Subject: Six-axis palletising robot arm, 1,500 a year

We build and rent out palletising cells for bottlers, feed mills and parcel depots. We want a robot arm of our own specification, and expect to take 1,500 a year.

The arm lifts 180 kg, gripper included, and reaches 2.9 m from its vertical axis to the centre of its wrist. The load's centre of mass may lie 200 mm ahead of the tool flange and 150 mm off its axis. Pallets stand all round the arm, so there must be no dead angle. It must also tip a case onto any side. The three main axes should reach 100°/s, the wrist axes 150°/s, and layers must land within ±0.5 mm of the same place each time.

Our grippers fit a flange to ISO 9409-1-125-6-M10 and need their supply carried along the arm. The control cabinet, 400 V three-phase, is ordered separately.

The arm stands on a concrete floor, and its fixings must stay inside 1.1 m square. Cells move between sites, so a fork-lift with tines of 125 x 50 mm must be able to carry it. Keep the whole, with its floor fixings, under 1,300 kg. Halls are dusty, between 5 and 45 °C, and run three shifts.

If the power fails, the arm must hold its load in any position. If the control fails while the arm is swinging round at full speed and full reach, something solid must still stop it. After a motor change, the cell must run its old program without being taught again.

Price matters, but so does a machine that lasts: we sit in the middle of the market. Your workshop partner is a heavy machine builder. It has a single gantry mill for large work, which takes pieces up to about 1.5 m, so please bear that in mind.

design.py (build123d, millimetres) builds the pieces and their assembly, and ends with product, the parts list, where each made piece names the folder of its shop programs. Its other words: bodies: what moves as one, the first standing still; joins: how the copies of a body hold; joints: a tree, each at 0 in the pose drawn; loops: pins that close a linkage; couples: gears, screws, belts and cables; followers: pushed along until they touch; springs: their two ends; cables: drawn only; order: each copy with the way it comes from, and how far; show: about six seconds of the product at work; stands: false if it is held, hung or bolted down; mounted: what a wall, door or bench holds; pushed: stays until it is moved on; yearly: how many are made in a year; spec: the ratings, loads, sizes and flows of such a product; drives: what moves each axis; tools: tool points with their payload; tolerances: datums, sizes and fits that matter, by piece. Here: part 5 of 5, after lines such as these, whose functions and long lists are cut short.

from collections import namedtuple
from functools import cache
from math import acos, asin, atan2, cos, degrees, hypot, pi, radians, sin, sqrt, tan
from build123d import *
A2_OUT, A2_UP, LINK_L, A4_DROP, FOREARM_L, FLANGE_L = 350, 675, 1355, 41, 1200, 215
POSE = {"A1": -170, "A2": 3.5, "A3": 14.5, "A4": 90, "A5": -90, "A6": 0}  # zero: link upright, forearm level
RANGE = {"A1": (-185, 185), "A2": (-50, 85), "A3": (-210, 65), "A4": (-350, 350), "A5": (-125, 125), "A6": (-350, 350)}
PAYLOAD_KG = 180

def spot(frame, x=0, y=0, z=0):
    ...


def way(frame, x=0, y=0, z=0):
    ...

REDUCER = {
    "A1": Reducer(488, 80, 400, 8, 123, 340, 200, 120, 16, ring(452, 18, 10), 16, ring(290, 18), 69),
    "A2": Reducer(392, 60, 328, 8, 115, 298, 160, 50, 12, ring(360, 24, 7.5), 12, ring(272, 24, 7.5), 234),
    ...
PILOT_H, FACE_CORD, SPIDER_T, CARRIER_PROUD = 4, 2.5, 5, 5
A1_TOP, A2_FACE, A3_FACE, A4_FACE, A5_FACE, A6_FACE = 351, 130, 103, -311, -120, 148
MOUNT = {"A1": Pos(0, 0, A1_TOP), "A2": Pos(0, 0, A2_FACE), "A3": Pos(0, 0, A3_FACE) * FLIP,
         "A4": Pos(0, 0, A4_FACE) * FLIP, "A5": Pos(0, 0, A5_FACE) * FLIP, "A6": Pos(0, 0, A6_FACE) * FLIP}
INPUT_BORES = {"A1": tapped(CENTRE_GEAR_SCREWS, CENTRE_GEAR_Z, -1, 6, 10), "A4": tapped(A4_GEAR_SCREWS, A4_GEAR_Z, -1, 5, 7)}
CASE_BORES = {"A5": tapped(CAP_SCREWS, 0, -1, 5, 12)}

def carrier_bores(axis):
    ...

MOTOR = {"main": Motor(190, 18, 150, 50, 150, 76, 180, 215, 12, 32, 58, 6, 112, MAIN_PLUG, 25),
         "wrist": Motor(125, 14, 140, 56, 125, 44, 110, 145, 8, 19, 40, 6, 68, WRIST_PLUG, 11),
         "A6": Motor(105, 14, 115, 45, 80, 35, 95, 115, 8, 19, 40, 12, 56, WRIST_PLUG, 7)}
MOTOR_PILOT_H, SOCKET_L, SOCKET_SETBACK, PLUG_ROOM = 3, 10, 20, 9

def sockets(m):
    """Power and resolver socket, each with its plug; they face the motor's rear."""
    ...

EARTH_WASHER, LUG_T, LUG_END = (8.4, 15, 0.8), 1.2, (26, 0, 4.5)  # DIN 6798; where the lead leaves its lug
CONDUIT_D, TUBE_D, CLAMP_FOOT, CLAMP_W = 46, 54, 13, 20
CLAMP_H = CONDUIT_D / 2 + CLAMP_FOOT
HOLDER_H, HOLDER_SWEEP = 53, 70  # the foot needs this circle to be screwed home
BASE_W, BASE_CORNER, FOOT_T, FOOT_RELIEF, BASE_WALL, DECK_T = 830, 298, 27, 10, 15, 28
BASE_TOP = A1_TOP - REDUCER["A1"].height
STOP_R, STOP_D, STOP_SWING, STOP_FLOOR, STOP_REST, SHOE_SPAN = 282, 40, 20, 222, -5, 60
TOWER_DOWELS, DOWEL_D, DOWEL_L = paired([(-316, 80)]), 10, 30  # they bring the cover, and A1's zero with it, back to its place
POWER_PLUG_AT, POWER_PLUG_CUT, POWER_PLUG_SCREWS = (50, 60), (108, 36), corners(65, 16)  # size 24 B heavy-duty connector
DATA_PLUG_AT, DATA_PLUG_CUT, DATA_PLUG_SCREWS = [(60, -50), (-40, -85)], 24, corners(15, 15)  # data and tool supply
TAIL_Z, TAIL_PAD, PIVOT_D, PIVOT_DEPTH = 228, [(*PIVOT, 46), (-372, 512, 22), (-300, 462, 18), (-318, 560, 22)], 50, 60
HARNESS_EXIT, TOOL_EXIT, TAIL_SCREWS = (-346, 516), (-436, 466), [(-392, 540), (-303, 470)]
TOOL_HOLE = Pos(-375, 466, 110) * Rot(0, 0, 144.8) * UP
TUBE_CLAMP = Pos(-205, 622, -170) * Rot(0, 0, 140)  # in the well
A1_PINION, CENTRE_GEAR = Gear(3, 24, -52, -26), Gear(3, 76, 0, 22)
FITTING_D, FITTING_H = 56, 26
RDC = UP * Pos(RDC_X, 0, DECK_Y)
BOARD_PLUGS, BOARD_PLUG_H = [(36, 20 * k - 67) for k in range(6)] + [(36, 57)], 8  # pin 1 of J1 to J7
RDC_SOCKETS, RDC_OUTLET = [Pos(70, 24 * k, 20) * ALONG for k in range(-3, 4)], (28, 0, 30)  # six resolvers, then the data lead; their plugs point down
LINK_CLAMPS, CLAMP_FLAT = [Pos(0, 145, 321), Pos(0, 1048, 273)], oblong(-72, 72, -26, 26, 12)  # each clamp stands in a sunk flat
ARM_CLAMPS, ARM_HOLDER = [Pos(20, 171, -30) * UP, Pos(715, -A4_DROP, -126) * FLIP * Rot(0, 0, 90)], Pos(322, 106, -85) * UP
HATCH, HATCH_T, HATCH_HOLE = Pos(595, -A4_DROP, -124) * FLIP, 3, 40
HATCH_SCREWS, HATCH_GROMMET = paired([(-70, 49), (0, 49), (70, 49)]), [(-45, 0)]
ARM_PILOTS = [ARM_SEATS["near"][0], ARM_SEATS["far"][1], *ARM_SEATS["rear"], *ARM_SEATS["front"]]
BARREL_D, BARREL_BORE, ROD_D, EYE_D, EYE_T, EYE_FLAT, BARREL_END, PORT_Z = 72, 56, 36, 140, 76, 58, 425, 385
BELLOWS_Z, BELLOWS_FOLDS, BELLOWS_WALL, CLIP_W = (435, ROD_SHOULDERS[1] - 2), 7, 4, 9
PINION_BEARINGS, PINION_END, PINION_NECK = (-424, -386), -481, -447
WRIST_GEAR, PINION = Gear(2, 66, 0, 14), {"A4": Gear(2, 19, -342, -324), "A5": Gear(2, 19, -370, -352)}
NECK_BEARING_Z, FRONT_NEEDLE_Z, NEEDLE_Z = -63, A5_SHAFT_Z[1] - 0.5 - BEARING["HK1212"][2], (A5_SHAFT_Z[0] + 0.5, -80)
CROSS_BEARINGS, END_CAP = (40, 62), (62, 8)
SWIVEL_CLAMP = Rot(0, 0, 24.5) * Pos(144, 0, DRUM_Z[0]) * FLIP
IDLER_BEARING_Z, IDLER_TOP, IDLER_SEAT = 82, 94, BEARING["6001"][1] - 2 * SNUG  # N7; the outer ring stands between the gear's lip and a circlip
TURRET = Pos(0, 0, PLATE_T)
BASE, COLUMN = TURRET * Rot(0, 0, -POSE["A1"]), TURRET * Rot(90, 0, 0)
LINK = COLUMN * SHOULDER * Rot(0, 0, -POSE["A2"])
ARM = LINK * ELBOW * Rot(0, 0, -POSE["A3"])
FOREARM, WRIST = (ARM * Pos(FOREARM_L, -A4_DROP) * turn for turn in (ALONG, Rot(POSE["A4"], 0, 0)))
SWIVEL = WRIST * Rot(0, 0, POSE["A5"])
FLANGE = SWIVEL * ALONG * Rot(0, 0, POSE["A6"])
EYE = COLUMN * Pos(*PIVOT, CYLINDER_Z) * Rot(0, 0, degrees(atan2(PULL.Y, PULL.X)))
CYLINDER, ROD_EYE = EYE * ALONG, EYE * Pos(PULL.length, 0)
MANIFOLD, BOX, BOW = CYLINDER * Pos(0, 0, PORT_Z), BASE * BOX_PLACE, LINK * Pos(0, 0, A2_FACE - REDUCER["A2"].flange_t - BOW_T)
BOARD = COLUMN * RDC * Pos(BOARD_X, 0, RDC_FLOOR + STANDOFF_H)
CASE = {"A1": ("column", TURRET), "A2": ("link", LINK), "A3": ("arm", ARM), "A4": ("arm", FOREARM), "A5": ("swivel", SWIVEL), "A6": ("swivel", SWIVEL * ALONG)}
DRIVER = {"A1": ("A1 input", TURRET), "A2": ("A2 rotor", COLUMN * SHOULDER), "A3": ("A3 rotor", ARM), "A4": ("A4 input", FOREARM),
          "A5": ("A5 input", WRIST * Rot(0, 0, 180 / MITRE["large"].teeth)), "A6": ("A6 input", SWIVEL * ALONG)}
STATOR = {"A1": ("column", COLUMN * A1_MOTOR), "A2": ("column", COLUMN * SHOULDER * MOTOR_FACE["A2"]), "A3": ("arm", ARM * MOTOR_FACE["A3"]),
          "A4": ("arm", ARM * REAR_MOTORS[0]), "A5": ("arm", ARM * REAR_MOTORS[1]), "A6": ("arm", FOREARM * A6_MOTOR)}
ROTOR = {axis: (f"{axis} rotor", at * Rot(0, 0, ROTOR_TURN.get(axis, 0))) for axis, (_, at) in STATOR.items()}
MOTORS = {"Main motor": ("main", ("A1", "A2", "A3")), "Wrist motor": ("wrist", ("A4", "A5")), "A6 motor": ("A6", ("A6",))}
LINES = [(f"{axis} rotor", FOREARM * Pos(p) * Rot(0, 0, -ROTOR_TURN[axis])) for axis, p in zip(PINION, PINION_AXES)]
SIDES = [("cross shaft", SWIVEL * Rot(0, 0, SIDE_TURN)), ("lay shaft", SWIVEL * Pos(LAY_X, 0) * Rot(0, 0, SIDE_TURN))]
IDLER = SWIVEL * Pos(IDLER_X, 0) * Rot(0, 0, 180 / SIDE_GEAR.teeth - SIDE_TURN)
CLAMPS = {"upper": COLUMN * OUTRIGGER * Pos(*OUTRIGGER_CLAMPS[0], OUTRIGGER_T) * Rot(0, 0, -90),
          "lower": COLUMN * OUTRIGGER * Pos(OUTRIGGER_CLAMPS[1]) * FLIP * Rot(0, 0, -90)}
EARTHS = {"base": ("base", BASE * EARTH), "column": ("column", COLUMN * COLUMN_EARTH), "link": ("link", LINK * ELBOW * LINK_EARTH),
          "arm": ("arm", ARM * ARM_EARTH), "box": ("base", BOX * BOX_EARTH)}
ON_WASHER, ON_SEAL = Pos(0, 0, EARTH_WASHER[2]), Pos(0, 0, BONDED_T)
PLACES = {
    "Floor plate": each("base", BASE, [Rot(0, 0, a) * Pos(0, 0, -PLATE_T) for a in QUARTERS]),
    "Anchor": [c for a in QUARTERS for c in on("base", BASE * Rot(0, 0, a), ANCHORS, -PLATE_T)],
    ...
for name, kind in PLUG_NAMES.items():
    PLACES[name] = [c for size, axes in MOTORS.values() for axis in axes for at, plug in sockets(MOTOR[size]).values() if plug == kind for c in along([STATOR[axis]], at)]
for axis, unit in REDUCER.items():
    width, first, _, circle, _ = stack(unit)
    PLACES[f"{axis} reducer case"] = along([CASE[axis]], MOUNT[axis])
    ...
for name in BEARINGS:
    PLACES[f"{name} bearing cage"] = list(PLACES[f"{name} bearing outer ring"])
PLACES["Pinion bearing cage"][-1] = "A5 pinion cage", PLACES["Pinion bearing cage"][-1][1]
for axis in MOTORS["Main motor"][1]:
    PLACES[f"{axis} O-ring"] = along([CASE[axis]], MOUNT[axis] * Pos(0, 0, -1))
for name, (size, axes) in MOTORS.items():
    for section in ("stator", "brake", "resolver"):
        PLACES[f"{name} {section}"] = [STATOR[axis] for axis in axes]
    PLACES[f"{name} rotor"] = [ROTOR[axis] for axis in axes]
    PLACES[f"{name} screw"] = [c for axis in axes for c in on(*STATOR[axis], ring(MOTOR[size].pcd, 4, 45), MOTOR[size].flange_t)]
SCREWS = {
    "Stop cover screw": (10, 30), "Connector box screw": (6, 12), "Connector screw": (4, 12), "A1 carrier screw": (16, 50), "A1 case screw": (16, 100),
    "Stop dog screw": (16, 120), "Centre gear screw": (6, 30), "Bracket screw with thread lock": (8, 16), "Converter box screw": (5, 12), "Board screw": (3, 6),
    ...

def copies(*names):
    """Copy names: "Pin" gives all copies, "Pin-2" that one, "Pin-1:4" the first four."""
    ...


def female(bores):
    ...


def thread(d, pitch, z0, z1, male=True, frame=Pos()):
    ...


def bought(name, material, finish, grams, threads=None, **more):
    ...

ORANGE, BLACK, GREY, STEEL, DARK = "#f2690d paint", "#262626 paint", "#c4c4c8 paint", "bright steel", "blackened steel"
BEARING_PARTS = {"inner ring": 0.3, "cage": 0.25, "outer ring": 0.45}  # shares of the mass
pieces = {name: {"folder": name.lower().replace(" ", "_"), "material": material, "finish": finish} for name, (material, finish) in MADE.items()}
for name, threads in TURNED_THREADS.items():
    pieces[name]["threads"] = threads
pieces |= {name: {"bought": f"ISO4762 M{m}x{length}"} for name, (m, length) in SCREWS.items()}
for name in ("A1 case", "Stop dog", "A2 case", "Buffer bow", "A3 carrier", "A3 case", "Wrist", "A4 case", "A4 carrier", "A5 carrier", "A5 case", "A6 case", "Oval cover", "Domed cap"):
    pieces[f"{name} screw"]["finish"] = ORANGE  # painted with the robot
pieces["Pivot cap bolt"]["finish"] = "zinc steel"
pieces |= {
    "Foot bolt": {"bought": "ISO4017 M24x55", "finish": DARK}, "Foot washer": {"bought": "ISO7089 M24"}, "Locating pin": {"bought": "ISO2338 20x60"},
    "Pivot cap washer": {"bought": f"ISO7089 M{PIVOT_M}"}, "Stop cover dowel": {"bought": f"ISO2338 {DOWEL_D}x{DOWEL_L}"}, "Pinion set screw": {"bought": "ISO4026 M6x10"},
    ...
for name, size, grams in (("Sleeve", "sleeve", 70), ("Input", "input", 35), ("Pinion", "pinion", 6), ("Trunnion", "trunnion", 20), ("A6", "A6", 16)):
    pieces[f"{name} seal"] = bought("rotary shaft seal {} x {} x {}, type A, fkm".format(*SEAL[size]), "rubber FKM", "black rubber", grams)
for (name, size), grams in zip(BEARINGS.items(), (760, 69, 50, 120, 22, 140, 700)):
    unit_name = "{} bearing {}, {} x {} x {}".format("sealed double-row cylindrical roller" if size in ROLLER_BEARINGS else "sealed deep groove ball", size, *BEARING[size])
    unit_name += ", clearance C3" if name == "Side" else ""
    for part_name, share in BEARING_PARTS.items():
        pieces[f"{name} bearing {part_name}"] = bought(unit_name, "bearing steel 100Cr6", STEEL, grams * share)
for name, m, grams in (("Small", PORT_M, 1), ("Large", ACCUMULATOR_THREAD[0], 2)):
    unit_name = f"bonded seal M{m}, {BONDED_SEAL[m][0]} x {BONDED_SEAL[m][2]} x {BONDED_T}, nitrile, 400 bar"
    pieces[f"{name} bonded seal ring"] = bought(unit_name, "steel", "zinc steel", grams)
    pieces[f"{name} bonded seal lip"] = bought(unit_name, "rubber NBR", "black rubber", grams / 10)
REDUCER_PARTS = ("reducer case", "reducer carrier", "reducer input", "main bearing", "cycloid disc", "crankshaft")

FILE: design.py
REDUCER_KG = {"A1": (67, 43, 5.3, 2.1, 7.7, 1.3), "A2": (30, 36, 1.9, 1.6, 5.6, 1.6), "A3": (19, 23, 2.6, 1.3, 3.8, 0.9),
              "A4": (6.7, 7.9, 0.65, 0.36, 1.2, 0.27), "A5": (4.8, 6.2, 0.8, 0.25, 0.8, 0.26), "A6": (3.1, 3.6, 0.25, 0.12, 0.4, 0.16)}
REDUCER_TORQUE = {"A1": 6000, "A2": 8000, "A3": 5000, "A4": 1500, "A5": 1400, "A6": 750}
for axis, unit in REDUCER.items():
    unit_name = f"cycloidal reducer {unit.flange_d}, {unit.ratio} to 1, {REDUCER_TORQUE[axis]} N m, with angular contact main bearings and lip seal"
    bores = {"reducer case": CASE_BORES.get(axis, []), "reducer carrier": carrier_bores(axis), "reducer input": INPUT_BORES.get(axis, [])}
    for part_name, kg in zip(REDUCER_PARTS, REDUCER_KG[axis]):
        pieces[f"{axis} {part_name}"] = bought(unit_name, "steel", ORANGE if part_name in ("reducer case", "reducer carrier") else STEEL, 1000 * kg, female(bores.get(part_name, [])))
for axis in MOTORS["Main motor"][1]:
    pieces[f"{axis} O-ring"] = {"bought": f"ORING {REDUCER[axis].body_d + 3.5}x{FACE_CORD}"}
MOTOR_PARTS = {"stator": 0.52, "rotor": 0.24, "brake": 0.16, "resolver": 0.08}
MOTOR_TORQUE = {"main": (36, 60), "wrist": (12, 16), "A6": (7, 10)}  # lasting, brake

for name, (size, _) in MOTORS.items():
    unit_name = "AC servo motor 400 V, {} N m, 4500 rpm, with resolver and 24 V holding brake {} N m".format(*MOTOR_TORQUE[size])
    for part_name, share in MOTOR_PARTS.items():
        threads = [t for at, plug in sockets(MOTOR[size]).values() for t in thread(*plug[:2], 0, SOCKET_L, frame=at)] if part_name == "stator" else None
        pieces[f"{name} {part_name}"] = bought(unit_name, "steel", STEEL if part_name == "rotor" else "#2e2e30 paint", 1000 * MOTOR[size].kg * share, threads)

bodies = {}
for name, places in PLACES.items():
    for copy, (body, _) in zip(copies(name), places):
        bodies.setdefault(body, []).append(copy)


def joined(how, *pairs):
    """Joins copies to their hosts, pair by pair; a single host takes them all."""
    return [[a, b, how] for guests, hosts in pairs for a, b in zip(copies(guests), copies(hosts) * len(copies(guests)))]


joins = joined("weld", ("Cylinder eye", "Cylinder barrel"), ("Manifold", "Cylinder barrel"), ("Weld nut", "Connector box"),
               ("Shaft hub-1:2", "Connecting shaft-1"), ("Shaft hub-3:4", "Connecting shaft-2"))
joins += joined("snap", ("Conduit fitting", "Tail bracket"))
joins += joined("glue", ("Sliding stop", "Crush core"), ("Box seal", "Base"))
joins += joined("clamp", ("Gland hose clip", "Bellows"))
joins += joined("rests", ("Pendant", "Converter lid"))  # it is taken off before the robot runs, and its cable to the cabinet is left out
# Bearings' outer rings sit in H7 to N7 seats, and those of the two pinions' front bearings float. They, the lip seals, the end cap,
# the dowels and the locating pins get their interference from their own tolerance, and stand at their nominal size
# Grommets, tube bushing and bellows are rubber that is sprung into place.
# Flange faces without an O-ring, the wrist's covers, the hatch, the converter's lid and the connector box's laps get liquid sealant;
# the rod's two threads, the gears' screws and the A1 pinion's set screw get thread lock. Neither is listed as a join
joins += joined(
    "press", ("Locating pin-1", "Floor plate-2"), ("Locating pin-2", "Floor plate-4"), ("Cable sleeve", "Base"), ("Sleeve seal", "Column"),
    ("Input seal-1", "Column"), ("Input seal-2", "Arm housing"), ("Stop cover dowel", "Base"), ("Carrier end cap", "A6 reducer carrier"),
    ("Tube bushing", "Cable sleeve"), ("Grommet", "Column"), ("Hatch grommet", "Hatch cover"), ("A6 seal", "Wrist housing"), ("Trunnion seal", "Gear case"),
    ("Pivot pin", "Column"), ("Pivot bearing outer ring", "Cylinder eye"), ("Rod bearing outer ring", "Rod eye"), ("Pinion seal", "Wrist housing"),
    ("Pinion bearing outer ring", "Wrist housing"), ("Pinion bearing inner ring-1:2", "A4 pinion shaft"), ("Pinion bearing inner ring-3:4", "A5 pinion shaft"),
    ("A5 gear", "A5 hollow shaft"), ("Rear bearing inner ring", "A5 hollow shaft"), ("Rear bearing outer ring", "Wrist housing"),
    ("Neck bearing inner ring", "A5 hollow shaft"), ("Neck bearing outer ring", "Wrist body"), ("Large mitre gear-1", "A5 hollow shaft"),
    ("Large mitre gear-2", "A5 reducer input"), ("Needle bearing cup", "A5 hollow shaft"), ("Front needle bearing cup", "A5 hollow shaft"),
    ("Small mitre gear-1", "A6 inner shaft"), ("Long mitre gear", "Side shaft"), ("Small mitre gear-2", "A6 reducer input"), ("Side gear", "Side shaft"),
    ("Side bearing inner ring-1:2", "Side shaft-1"), ("Side bearing inner ring-3:4", "Side shaft-2"),
    ("Side bearing outer ring-1:2", "Wrist body"), ("Side bearing outer ring-3:4", "Gear case"), ("Side bearing outer ring-5", "Idler gear"),
    ("Idler pin", "Gear case"), ("Trunnion bearing inner ring", "Wrist body"), ("Trunnion bearing outer ring", "Gear case"), ("End cap", "Wrist body"),
    ("Bellows", "Rod gland"))


# ---------------------------------------------------------------- Joints and drives
def hinge(name, parent, body, frame, sense=1, **more):
    return {"name": name, "type": "hinge", "on": parent, "moves": body, "at": spot(frame), "axis": way(frame, z=sense), **more}


def main_axis(axis, parent, body, sense=1):
    return hinge(axis, parent, body, CASE[axis][1] * Pos(MOUNT[axis].position), sense, range=[end - POSE[axis] for end in RANGE[axis]])


def mesh(follows, drive, ratio, *between):
    return {"follows": follows, "drive": drive, "ratio": ratio, "between": copies(*between)}


joints = [
    main_axis("A1", "base", "column"), main_axis("A2", "column", "link", -1), main_axis("A3", "link", "arm", -1),
    main_axis("A4", "arm", "wrist"), main_axis("A5", "wrist", "swivel"), main_axis("A6", "swivel", "flange"),
    hinge("sliding stop", "base", "stop", BASE * Pos(0, 0, STOP_FLOOR), range=[end - STOP_REST for end in (-STOP_SWING, STOP_SWING)]),
    hinge("cylinder swing", "column", "cylinder", EYE),
    {"name": "rod stroke", "type": "slide", "on": "cylinder", "moves": "rod", "at": spot(CYLINDER, z=BARREL_END), "axis": way(CYLINDER, z=1)},
    hinge("A5 pinion cage", "arm", "A5 pinion cage", LINES[1][1] * Pos(0, 0, PINION_BEARINGS[1]), -1),
    hinge("needle cage", "wrist", "needle cage", FOREARM * Pos(0, 0, FRONT_NEEDLE_Z), -1),
    *[hinge(body, {"A5": "A5 pinion cage", "A6": "needle cage"}.get(axis, STATOR[axis][0]), body, at) for axis, (body, at) in ROTOR.items()],
    *[hinge(f"{axis} input", parent, f"{axis} input", DRIVER[axis][1] * Pos(MOUNT[axis].position))
      for axis, parent in (("A1", "column"), ("A4", "arm"), ("A5", "wrist"), ("A6", "swivel"))],
    hinge("A5 shaft", "wrist", "A5 shaft", FOREARM * Pos(0, 0, NECK_BEARING_Z)),
    *[hinge(body, "swivel", body, at * Pos(0, 0, CROSS_BEARINGS[1])) for body, at in SIDES],
    hinge("idler", "swivel", "idler", IDLER * Pos(0, 0, IDLER_BEARING_Z)),
]
SPUR_RATIO = WRIST_GEAR.teeth / PINION["A4"].teeth
couples = [
    *[{**mesh(DRIVER[axis][0], axis, REDUCER[axis].ratio, f"{axis} reducer input", f"{axis} reducer {part_name}"), "unit": True}
      for axis, part_name in zip(REDUCER, ("carrier", "case", "carrier", "carrier", "case", "carrier"))],
    mesh("A1 rotor", "A1 input", -CENTRE_GEAR.teeth / A1_PINION.teeth, "A1 pinion", "A1 centre gear"),
    mesh("A4 rotor", "A4 input", SPUR_RATIO, "A4 pinion shaft", "A4 gear"),
    mesh("A5 shaft", "A5 input", -1, "Large mitre gear"),
    mesh("A5 rotor", "A5 shaft", SPUR_RATIO, "A5 pinion shaft", "A5 gear"),
    mesh("A5 pinion cage", "A4", SPUR_RATIO, "A5 pinion shaft", "A5 gear"),
    mesh("lay shaft", "A6 input", -1, "Long mitre gear-2", "Small mitre gear-2"),
    mesh("idler", "lay shaft", -1, "Idler gear", "Side gear-2"),
    mesh("cross shaft", "idler", -1, "Side gear-1", "Idler gear"),
    mesh("A6 rotor", "cross shaft", -1, "Small mitre gear-1", "Long mitre gear-1"),
    mesh("needle cage", "A5", -1, "Small mitre gear-1", "Long mitre gear-1"),
]
RATINGS = {"A1": (6000, 14000, 123), "A2": (7100, 17800, 115), "A3": (5000, 12500, 112),
           "A4": (1400, 3000, 179), "A5": (1400, 3000, 172), "A6": (650, 1500, 219)}  # rated and peak N m, degrees a second
drives = [{"joint": axis, "by": [f"{name} stator-{k}", f"{name} rotor-{k}"], "brake": True, **dict(zip(("rated", "peak", "speed"), RATINGS[axis]))}
          for name, (_, axes) in MOTORS.items() for k, axis in enumerate(axes, 1)]
drives[4]["with"], drives[5]["with"] = "A4", "A5"  # the A6 motor turns with A4 as well


# ---------------------------------------------------------------- Cables
def via(body, frame, point=(0, 0, 0), heading=(0, 0, 1)):
    return [body, spot(frame, *point), way(frame, *heading)]


def run(body, frame, *stations):
    return [via(body, frame, s[:3], s[3:]) for s in stations]


def clamped(body, frame, sense=1):
    return [via(body, frame, (0, 0, CLAMP_H), (0, sense, 0))]


def plugged(axis, socket):
    """The end of a lead in a motor's power or resolver plug."""
    body, frame = STATOR[axis]
    at, plug = next(sockets(MOTOR[size])[socket] for size, axes in MOTORS.values() if axis in axes)
    return [via(body, frame * at, (0, 0, plug.length), (0, 0, -1))]


def earthed(point):
    body, frame = EARTHS[point]
    return [via(body, frame * ON_WASHER, LUG_END, (-1, 0, 0))]


def cable(d, *parts, finish="black rubber"):
    return {"d": d, "finish": finish, "through": [point for part in parts for point in part]}


def in_column(*stations):
    return run("column", COLUMN, *stations)


def on_arm(*stations):
    return run("arm", ARM, *stations)


def converter(k, sense=1):
    """A lead that leaves one of the converter box's plugs (1) or enters it (-1)."""
    return [via("column", COLUMN * RDC * RDC_SOCKETS[k], RDC_OUTLET, (sense, 0, 0))]


TUBE_START = [via("base", BASE, (0, 0, BASE_TOP - DECK_T - 10))]
TUBE_END = [via("column", COLUMN * TUBE_CLAMP, (0, CLAMP_W / 2, TUBE_D / 2 + CLAMP_FOOT), (0, 1, 0))]
HARNESS_START, TOOL_START = (in_column((*p, TAIL_Z - 6, 0, 0, 1)) for p in (HARNESS_EXIT, TOOL_EXIT))
HARNESS_OUT, TOOL_OUT = (in_column((*p, TAIL_Z + FITTING_H, 0, 0, 1)) for p in (HARNESS_EXIT, TOOL_EXIT))
HARNESS_HELD, HARNESS_END = ([via("arm", ARM * ARM_HOLDER, (0, y, HOLDER_H), (0, 1, 0))] for y in (-28, 28))
HOSE, EARTH_WIRE = "#2b2b2b plastic", "#9bbb2e plastic"
MAIN_LEADS, WRIST_LEADS = ((("power", d, -1), ("resolver", 6, 1)) for d in (13, 10))  # socket, diameter, side
# Supply: the cabinet (400 V, three phases, 25 A) holds the six drives and is left out; its cables end at the connector box.
#   Motor rail: 600 V link. Drives A1 to A3 give 22 A lasting and 55 A at peak, drives A4 to A6 7.6 A and 19 A.
#   Brake rail: 24 V from each drive's brake output, 2.1 A on A1 to A3 and 1.1 A on the wrist; one pair in each motor lead.
#   Signal rail: 24 V, 0.4 A at most, through the data connector to the converter board, which makes 9 V and 3.3 V of it.
# Motors and brakes A1, A2: power connector, A1 tube, lead 4 x 4 + 2 x 1 mm2 (13 mm), M40 plug.
# Motors and brakes A3 to A6: power connector, A1 tube, trunk (24 mm), harness conduit through the link, leads of 13 and 10 mm, M40 and M23 plugs.
# Resolvers and winding sensors A1 to A6: one lead of 4 screened pairs (6 mm) each, from an M17 plug to an M12 socket, whose wires go to J1 to J6
#   of the converter board. There each sine and cosine pair has its own clamp, filter and difference amplifier.
# Converter board J7: data lead (6 mm), A1 tube, data connector. Tool: round connector, A1 tube, lead (12 mm), tool conduit.
# The pendant's stop button is wired in two channels to the cabinet: it cuts the drives, and all brakes close.
# Earth: from the power connector a 16 mm2 wire (8 mm) goes to the lug of each of box, base, column, link and arm; each motor is earthed by its lead.
cables = [
    cable(TUBE_D, TUBE_START, in_column((0, 430, 0, 0, 1, 0), (10, 595, -28, -0.05, 1, -0.4), (-95, 684, -100, -1, -0.1, -0.3)), TUBE_END, finish=HOSE),
    cable(CONDUIT_D, HARNESS_START, HARNESS_OUT, in_column((-245, 458, 372, 1, -0.2, 0.15)), clamped("column", CLAMPS["upper"]), in_column((205, 425, 305, 1, 0.05, -0.3)),
          run("link", LINK, (-10, -20, 262, 0, 1, 0), (0, 600, 230, 0, 1, 0), (0, LINK_L - 200, 220, 0, 1, -0.1), (22, LINK_L - 95, 250, 0.5, 0.8, 0.6)),
          on_arm((165, 55, 285, 0.8, 0.6, -0.2)), HARNESS_HELD, HARNESS_END, finish=HOSE),
    cable(CONDUIT_D, TOOL_START, TOOL_OUT, in_column((-330, 415, 365, 0.9, -0.4, 0)), clamped("column", CLAMPS["lower"]), in_column((170, 385, 358, 1, 0.3, 0)),
          run("link", LINK, (-32, -70, 356, 0.25, 1, 0)), clamped("link", LINK * LINK_CLAMPS[0]), run("link", LINK, (14, 600, 348, 0, 1, 0)),
          clamped("link", LINK * LINK_CLAMPS[1]), run("link", LINK, (-42, LINK_L + 20, 305, -0.15, 1, -0.15), (-42, LINK_L + 205, 145, 0.5, 0.1, -0.9)),
          clamped("arm", ARM * ARM_CLAMPS[0]), on_arm((170, 170, -235, 1, -0.3, -0.2), (470, 45, -225, 1, -0.5, 0.2)), clamped("arm", ARM * ARM_CLAMPS[1], -1),
          on_arm((955, 75, -95, 0.6, 0.5, 0.6), (1085, 155, 130, 0.8, 0.4, 0.5), (1285, 230, 85, 0.6, 0, -0.8), (1340, 170, -75, -0.2, -0.8, -0.55)),
          clamped("swivel", SWIVEL * SWIVEL_CLAMP), finish=HOSE),
    cable(28, [via("base", BOX, (*POWER_PLUG_AT, -22), (0, 0, -1))], run("base", BASE, (-350, 45, 160, 1, -0.2, -0.8), (-120, 0, 55, 1.2, 0, 0.2)), TUBE_START),
    cable(8, [via("base", BOX, (POWER_PLUG_AT[0] - 40, POWER_PLUG_AT[1], -22), (0, 0, -1))], run("base", BASE, (-380, 78, 180, 1, 0, -0.8), (-315, 70, 95, 0, -0.1, -1)),
          earthed("base"), finish=EARTH_WIRE),
    cable(8, run("base", BOX, (POWER_PLUG_AT[0] + 40, POWER_PLUG_AT[1], -22, 0, 0, -1), (95, -40, -80, 0, -1, 0)), earthed("box"), finish=EARTH_WIRE),
    cable(8, TUBE_END, in_column((-225, 530, -135, 0.2, -1, -0.1), (-150, 445, -135, 1, -0.4, 0)), earthed("column"), finish=EARTH_WIRE),
    cable(8, run("link", LINK, (0, 1000, 228, 0, 1, 0), (25, 1150, 213, 0.2, 0.8, 0.2)), earthed("link"), finish=EARTH_WIRE),
    cable(8, HARNESS_END, on_arm((262, 155, -165, -1, 0, 0)), earthed("arm"), finish=EARTH_WIRE),
    *[cable(d, [via("base", BOX, (*p, -16), (0, 0, -1))], run("base", BASE, (-350, y, 130, 1, 0, -0.4), (-130, y / 2, 85, 1, -0.2, 0)), TUBE_START)
      for d, p, y in zip((6, 12), DATA_PLUG_AT, (-35, -60))],
    cable(13, TUBE_END, in_column((-290, 565, -55, 0, -0.1, 0.9), (-305, 590, 65, 0.2, 0.8, 0.7), (-210, 675, 121, 1, -0.3, 0.1)), plugged("A1", "power")),
    cable(13, TUBE_END, in_column((-220, 545, -150, 0.5, -0.8, -0.3), (-95, 505, -160, 1, 0, 0.2), (75, 560, -170, 0.9, 0.3, -0.2), (175, 607, -278, 1, 0.9, -0.1)), plugged("A2", "power")),
    cable(24, TUBE_END, in_column((-315, 550, -40, -0.3, -0.1, 1.2), (-340, 520, 110, -0.1, -0.1, 1)), HARNESS_START),
    cable(12, TUBE_END, in_column((-285, 550, -50, -0.2, -0.4, 1)), [via("column", COLUMN * TOOL_HOLE, (0, 0, z)) for z in (-20, 5)],
          in_column((-430, 435, 150, -0.5, 0.2, 0.9)), TOOL_START),
    cable(6, TUBE_END, in_column((-245, 592, -95, -0.4, 0, 1)), converter(6, -1)),
    cable(6, converter(0), in_column((-240, 640, 88, 1, 0, 0.4), (-165, 648, 98, 1, 0, 0.4)), plugged("A1", "resolver")),
    cable(6, converter(5), in_column((-262, 540, -115, 0.3, -1, -0.6), (-100, 485, -160, 1, 0, 0), (90, 585, -170, 1, 0.6, 0), (180, 670, -235, 0.7, 0.7, -0.2)), plugged("A2", "resolver")),
    *[cable(6, converter(k), in_column((-305, 550, 110, -0.5, -0.5, 0.8)), HARNESS_START) for k in range(1, 5)],
    *[cable(3, [via("column", COLUMN * RDC * at, (0, 0, -6), (-0.3, 0, -1)), via("column", BOARD, (x, y + 4, BOARD_PLUG_H), (-0.4, 0, -1))])
      for at, (x, y) in zip(RDC_SOCKETS, BOARD_PLUGS)],
    *[cable(d, HARNESS_END, on_arm((280, 80 - 12 * side, -185, -0.4, -0.8, -0.5), (190, 10 - 25 * side, -315, -1, -0.3, 0)), plugged("A3", socket)) for socket, d, side in MAIN_LEADS],
    *[cable(d, HARNESS_END, on_arm((250, 135, -168 - 6 * side, -1, -0.2, 0), (-60, 130, -141 - 6 * side, -0.8, 0.1, 0), (-360, 50 - 20 * side, -185, -0.9, 0, 0.1),
                                   (-410, 50 - 20 * side, -130, 0.1, -0.1, 1)), plugged("A4", socket)) for socket, d, side in WRIST_LEADS],
    *[cable(d, HARNESS_END, on_arm((300, 70, -171 - 6 * side, -0.3, -0.9, 0.3), (60, -135, -141 - 6 * side, -1, -0.1, 0), (-370, -125 - 20 * side, -180, -1, 0, 0.2),
                                   (-410, -125 - 20 * side, -130, 0, 0, 1)), plugged("A5", socket)) for socket, d, side in WRIST_LEADS],
    *[cable(d, HARNESS_END, on_arm((345, 70, -165, 0.2, -1, 0.3), (490, -A4_DROP - 4 * side, -180, 1, 0, 0)),
            [via("arm", ARM * HATCH * Pos(HATCH_GROMMET[0]), (0, 4 * side, 0), (0, 0, -1))], plugged("A6", socket)) for socket, d, side in WRIST_LEADS],
]


# ---------------------------------------------------------------- Order of assembly
def put(names, frame=None, sense=1, travel=200, **more):
    """One step: the copies come along the frame's Z, from the side that sense gives."""
    names = [names] if isinstance(names, str) else names
    step = {"put": [c for name in names for c in ([name] if name[0] == "@" else copies(name))], **more}
    return step | ({"from": way(frame, z=sense), "travel": travel} if frame else {})


def fitted(*names, travel=None):
    """Screws and fittings, each from along its own axis; those that come the same way share a step."""
    steps = []
    for name in names:
        ways = {}
        for copy in copies(name):
            piece, _, number = copy.rpartition("-")
            ways.setdefault(tuple(way(PLACES[piece][int(number) - 1][1], z=1)), []).append(copy)
        length = travel or (SCREWS[piece][1] + 2 if piece in SCREWS else 25)
        steps += [{"put": alike, "from": list(heading), "travel": length} for heading, alike in ways.items()]
    return steps


def singly(*names, travel=None):
    return fitted(*copies(*names), travel=travel)


def threaded_in(name, frame, *moves):
    """A copy that leaves its place by several straight moves, given in the frame."""
    return put(name, path=[[b - a for a, b in zip(spot(frame), spot(frame, *move))] for move in moves])


def group(name, *steps):
    return {"group": name, "steps": list(steps)}


def reducer(axis):
    return [f"{axis} {part_name}" for part_name in REDUCER_PARTS]


def motor(axis):
    name, axes = next((name, axes) for name, (_, axes) in MOTORS.items() if axis in axes)
    return [f"{name} {part_name}-{axes.index(axis) + 1}" for part_name in MOTOR_PARTS]


def earth_point(number):
    return fitted(*[f"Earth {part_name}-{number}" for part_name in ("washer", "lug", "screw with thread lock")])


def bonded_seals(size):
    return [put([f"{size} bonded seal {part_name}-{k}" for part_name in ("ring", "lip")], at, 1, 25) for k, (_, at) in enumerate(PLACES[f"{size} bonded seal ring"], 1)]


def bearing(name, number=1):
    return [f"{name} bearing {part_name}-{number}" for part_name in BEARING_PARTS]


# The floor plates lie loose until the base is pinned and bolted to them; the anchors' holes are then drilled through them.
# The pivot pin is pressed in over two guide studs, which line its holes up with the column's threads.
# After the last step the cables are laid, the gear rooms filled with oil, the counterbalance charged and the axes zeroed
order = [
    group("A1 drive", put(reducer("A1")), put("A1 O-ring", TURRET), put("A1 centre gear", TURRET), *fitted("Centre gear screw")),
    group("stop block", put("Crush core"), put("Sliding stop", TURRET)),
    group("sleeve", put("Cable sleeve"), put("Sleeve O-ring", TURRET, 1, 250), put("Tube bushing", TURRET, -1)),
    group("foot", put("Base"), put("@stop block", TURRET), put("@sleeve", TURRET, -1, 450), *fitted("Oil plug-12", "Box seal", "Stop cover dowel")),
    group("turret", put("Column"), put("Input seal-1", COLUMN, -1, 260), put("Pivot pin", COLUMN), *fitted("Zeroing cartridge-2", "Blanking screw-1", travel=42),
          put("@A1 drive", TURRET, -1), *fitted("A1 case screw"), put("Stop dog", TURRET, -1), *fitted("Stop dog screw"),
          put("@foot", TURRET, -1, 250, turn={"at": spot(TURRET), "axis": [0, 0, 1], "angle": -50}), *fitted("A1 carrier screw"), put("Sleeve seal", TURRET, 1, 450)),
    put("Floor plate"), put("Locating pin", TURRET), put("@turret", TURRET), *singly("Foot washer", "Foot bolt", travel=60),
    *[threaded_in(anchor, at, (0, 0, 60), (200, 0, 0)) for anchor, (_, at) in zip(copies("Anchor"), PLACES["Anchor"])],
    threaded_in("Stop cover", BASE, (0, 0, DOWEL_L / 2 + 2), (-200, 0, 0)), *fitted("Stop cover screw", "Zeroing cartridge-1", travel=42),
    *earth_point(1), *earth_point(2),
    group("connectors", put("Connector box"), *fitted("Weld nut"), *earth_point(5), *fitted("Power connector", "Round connector"),
          *singly("Connector screw", "Connector nut")),
    put("@connectors", BOX), *fitted("Connector box screw"),
    threaded_in("Tube clamp", COLUMN, (0, 0, 60), (0, 300, 0)),
    group("A1 motor", put(motor("A1")), put("A1 pinion", TURRET, -1), *fitted("Pinion set screw")), put("@A1 motor", TURRET, 1, 400), *fitted("Main motor screw-1:4"),
    *fitted("Oil plug-8", "Grommet", "Eye bolt", "Converter box", "Converter box screw"), *fitted("Resolver connector", "Data connector", travel=8),
    *fitted("Standoff", "Converter board", "Board screw", "Converter lid", "Converter lid screw"),
    group("link", put(reducer("A2")), put("A2 O-ring", LINK), put("Link arm", LINK), *fitted("A2 case screw"), put("Buffer bow", LINK, -1),
          *fitted("Buffer bow screw", "Buffer-1:2", "Oil plug-1:2", "Conduit clamp-2:3", "Blanking screw-2"), *fitted("Zeroing cartridge-3", travel=42), *earth_point(3)),
    put("@link", LINK, 1, 400), *fitted("A2 carrier screw"), put(motor("A2"), COLUMN, -1, 320), *fitted("Main motor screw-5:8"),
    group("gland", put("Rod gland"), put("Gland back-up ring", CYLINDER, -1), put("Gland O-ring", CYLINDER, -1), put("Rod seal", CYLINDER, -1)),
    group("ram", put("Piston rod"), put("@gland", CYLINDER, -1, 370), put("Piston back-up ring", CYLINDER, -1), put("Piston O-ring", CYLINDER, -1),
          put("Piston", CYLINDER, -1), put("Piston seal", CYLINDER, -1)),
    group("boot", put("Bellows"), put("Gland hose clip", CYLINDER, -1), put("Rod hose clip", CYLINDER)),
    group("counterbalance", put("Cylinder barrel"), put("Manifold", CYLINDER), put("Cylinder eye", CYLINDER, -1), put(bearing("Pivot"), EYE), put("Pivot circlip", EYE),
          put("@ram", CYLINDER, 1, 350), put("@boot", CYLINDER), put("Rod eye", CYLINDER), put(bearing("Rod"), EYE),
          *bonded_seals("Small"), *bonded_seals("Large"),
          *fitted("Accumulator", "Filling valve", "Bursting disc", "Oil plug-7", "Breather"), put(["Pressure gauge", "Gauge dial"], EYE)),
    put("@counterbalance", EYE, turn={"at": spot(EYE), "axis": way(EYE, z=1), "angle": -11}),
    put("Pivot cap", EYE), *fitted("Pivot cap washer", "Pivot cap bolt"), put("Horn pin", EYE), *fitted("Keeper plate", "Keeper screw with thread lock"),
    threaded_in("Tail bracket", COLUMN, (0, 0, 2), (-100, -150, 0)), put("Conduit outrigger", COLUMN), *fitted("Bracket screw with thread lock", "Conduit fitting", "Harness clamp", "Conduit clamp-1"),
    group("arm", put("Arm housing"), put("Input seal-2", ARM), put("A3 O-ring", ARM), put(reducer("A3"), ARM, 1, 220),
          *fitted("A3 case screw", "Buffer-3:4", "Conduit clamp-4:5", "Conduit holder", "Oil plug-10:11"), *earth_point(4),
          put(motor("A3"), ARM, -1), *fitted("Main motor screw-9:12")),
    put("@arm", ARM, -1), *fitted("A3 carrier screw"),
    *[group(f"{axis} pinion", put(f"{axis} pinion shaft"), put(bearing("Pinion", 2 * k), FOREARM, -1), put(f"Bearing spacer-{k}", FOREARM, -1),
            put(bearing("Pinion", 2 * k - 1), FOREARM, -1), put(f"Pinion circlip-{k}", FOREARM, -1)) for k, axis in enumerate(PINION, 1)],
    *[group(f"{axis} line", put(f"Connecting shaft-{k}"), put(f"Shaft hub-{2 * k - 1}", FOREARM, -1), put(f"Shaft hub-{2 * k}", FOREARM))
      for k, axis in enumerate(PINION, 1)],
    *[group(name, put(f"Side shaft-{k}"), put(bearing("Side", 2 * k - 1), SWIVEL, -1), *fitted(f"Small key-{2 * k}"), put(f"Long mitre gear-{k}", SWIVEL, -1))
      for k, (name, _) in enumerate(SIDES, 1)],
    group("wrist back", put("Wrist housing"), put("@A4 pinion", FOREARM), put("@A5 pinion", FOREARM), put("Pinion seal", FOREARM, -1), put("A6 seal", FOREARM, -1),
          *fitted("Oil plug-3:4", "Bearing stop screw with thread lock-1:2")),
    group("hollow shaft", put("A5 hollow shaft"), *[put([f"Needle bearing cup-{k}", f"Needle bearing needles-{k}"], FOREARM, sense) for k, sense in ((1, -1), (2, 1))],
          put(["Front needle bearing cup", "Front needle bearing needles"], FOREARM), *fitted("Hollow shaft key-1"),
          put("A5 gear", FOREARM, -1), put(bearing("Rear"), FOREARM, -1)),
    group("wrist", put(reducer("A4")), *fitted("A4 gear", "A4 gear screw"), put("Wrist body", FOREARM), *singly("A4 carrier screw", "A5 buffer"),
          put(bearing("Neck"), FOREARM), *fitted("Bearing stop screw with thread lock-3", travel=40),
          put("@hollow shaft", FOREARM, -1, 350), threaded_in("Hollow shaft key-2", FOREARM, (5, 0, 0), (0, 0, 150)),
          threaded_in("Large mitre gear-1", WRIST, (20, 0, 0), (0, 0, -150)), put("Thrust washer-1", FOREARM), put("@cross shaft", WRIST, -1), put(bearing("Side", 2), WRIST),
          threaded_in("Small mitre gear-1", WRIST, (0, 0, -9), (10, 0, 0), (0, 0, -150)),
          put("A6 inner shaft", FOREARM, -1, 400),  # a drift through the end cap's bore backs the gear
          put("Side circlip-4", FOREARM), put("Thrust washer-2", FOREARM, -1), *fitted("Small key-1"), put("A6 coupling", FOREARM, -1),
          *fitted("Hub set screw with thread lock-2"), put("End cap", FOREARM), put("@wrist back", FOREARM, -1), *fitted("A4 case screw"),
          put(motor("A6"), FOREARM, -1), *fitted("A6 motor screw"), *fitted("Hub set screw with thread lock-1", travel=130),
          *fitted("Oil plug-9", "Oil plug-13", "Wrist zeroing cartridge-1", travel=30)),
    put("@wrist", FOREARM, 1, 300), *fitted("Wrist screw"), put("@A4 line", FOREARM, -1, 1000), put("@A5 line", FOREARM, -1, 1000),
    put(motor("A4"), FOREARM, -1), put(motor("A5"), FOREARM, -1), *fitted("Wrist motor screw"),
    *[threaded_in(plug, ARM * HATCH, (-SOCKET_L - 5, 0, 0), (0, 0, 100)) for plug in ("Motor plug-3", "Resolver plug-6")],
    group("hatch", put("Hatch cover"), put("Hatch grommet", ARM * HATCH)), put("@hatch", ARM * HATCH), *fitted("Hatch screw"),
    group("A5 drive", put(reducer("A5")), put("Large mitre gear-2", WRIST)),
    group("A6 drive", put(reducer("A6")), put("Small mitre gear-2", FLANGE, -1), put("Carrier end cap", FLANGE)),
    group("gear case", put("Gear case"), put("@lay shaft", SWIVEL, -1), put(bearing("Side", 4), SWIVEL), put("Idler pin", SWIVEL)),
    group("idler", put("Idler gear"), put(bearing("Side", 5), SWIVEL), put("Idler circlip", SWIVEL)),
    group("swivel", put("Swivel housing"), *fitted("Oil plug-14:15")),
    put("@swivel", FLANGE, 1, 250), put("@A5 drive", SWIVEL, -1), *singly("A5 carrier screw"), put(bearing("Trunnion"), SWIVEL), put("@gear case", SWIVEL),
    *fitted("Gear case screw", "A5 case screw", "Domed cap", "Domed cap screw"), put("Trunnion seal", SWIVEL), *fitted("Wrist zeroing cartridge-2", travel=50),
    *[threaded_in(f"Small key-{2 * k + 1}", at, (5, 0, 0), (0, 0, 50)) for k, (_, at) in enumerate(SIDES, 1)],
    put("Side gear", SWIVEL), put("@idler", SWIVEL), *fitted("Side circlip-1:3", "Oval cover", "Oval cover screw", "Oil plug-5:6"),
    put("@A6 drive", FLANGE), *fitted("A6 case screw", "Tool flange", "Tool flange screw", "Conduit clamp-6"),
    *fitted("Main motor plug", "Motor plug-1:2", "Resolver plug-1:5"),
    put(["Pendant", "Pendant screen", "Stop button"], TURRET),
]

product = {
    "name": "Six-axis palletising industrial robot arm",
    "yearly": 1500,
    "pieces": pieces,
    "bodies": bodies,
    "joins": joins,
    "joints": joints,
    "loops": [{"between": ["rod", "link"], "at": spot(ROD_EYE), "axis": way(EYE, z=1)}],
    "couples": couples,
    "followers": [{"joint": "sliding stop", "between": [shoe, "Stop dog-1"], "pushed": True} for shoe in copies("Sliding stop")],
    # The bellows is no spring: it only stretches with the rod: 150 to 195 bar on the piston's
    # rod side give A2 up to 5.5 kN m, which leaves its drive 4.2 kN m of the 9.7 at full reach. A fast stroke at 50 C reaches 280 bar,
    # four fifths of the bursting disc's rating. That force is not listed here
    "springs": [{"copy": "Bellows-1", "from": ["cylinder", spot(CYLINDER, z=BELLOWS_Z[0])], "to": ["rod", spot(CYLINDER, z=BELLOWS_Z[1])]}],
    "drives": drives,
    "tools": [{"on": "Tool flange-1", "at": spot(FLANGE, z=FLANGE_L), "payload_kg": PAYLOAD_KG}],
    "cables": cables,
    "order": order,
    "show": [{"move": {"A2": 20, "A3": -5, "A4": -90, "A5": 33}, "seconds": 1},
             {"move": {"A2": 38, "A3": 0, "A5": 56}, "seconds": 0.7},
             {"move": {"A2": 10, "A3": -20, "A5": 8}, "seconds": 0.7},
             {"move": {"A1": 190, "A6": 90}, "seconds": 2},
             {"move": {"A2": 45, "A3": -5, "A5": 58}, "seconds": 0.8},
             {"move": dict.fromkeys(POSE, 0), "seconds": 2}],
    "tolerances": {"Arm housing": {"general": "ISO 2768-mK", "datums": [[REDUCER["A3"].body_d / 2 + 3, 0, A3_FACE], [REDUCER["A3"].body_d / 2, 0, A3_FACE - 8]],
                                   "features": [{"at": spot(seat.frame, z=-2), "d": seat.d, "size": "H7"} for seat in ARM_PILOTS]},
                   "together": [["Base", "Stop cover"]]},  # the dowels' holes are reamed through both, with the cover screwed onto the bare base
    "stands": False,
    "mounted": copies("Floor plate", "Anchor"),
    "spec": {"grams": 1106000 + 42000,  # the robot, and the floor plates with their anchors
             "volts": 400, "mates": [["Tool flange-1", "PCD 125"]],
             "loads": [{"on": "Tool flange-1", "newtons": round(9.81 * PAYLOAD_KG), "way": [0, 0, -1], "at": spot(FLANGE, z=FLANGE_L)},
                       {"in": "Cylinder barrel-1", "bar": 300}]},
}
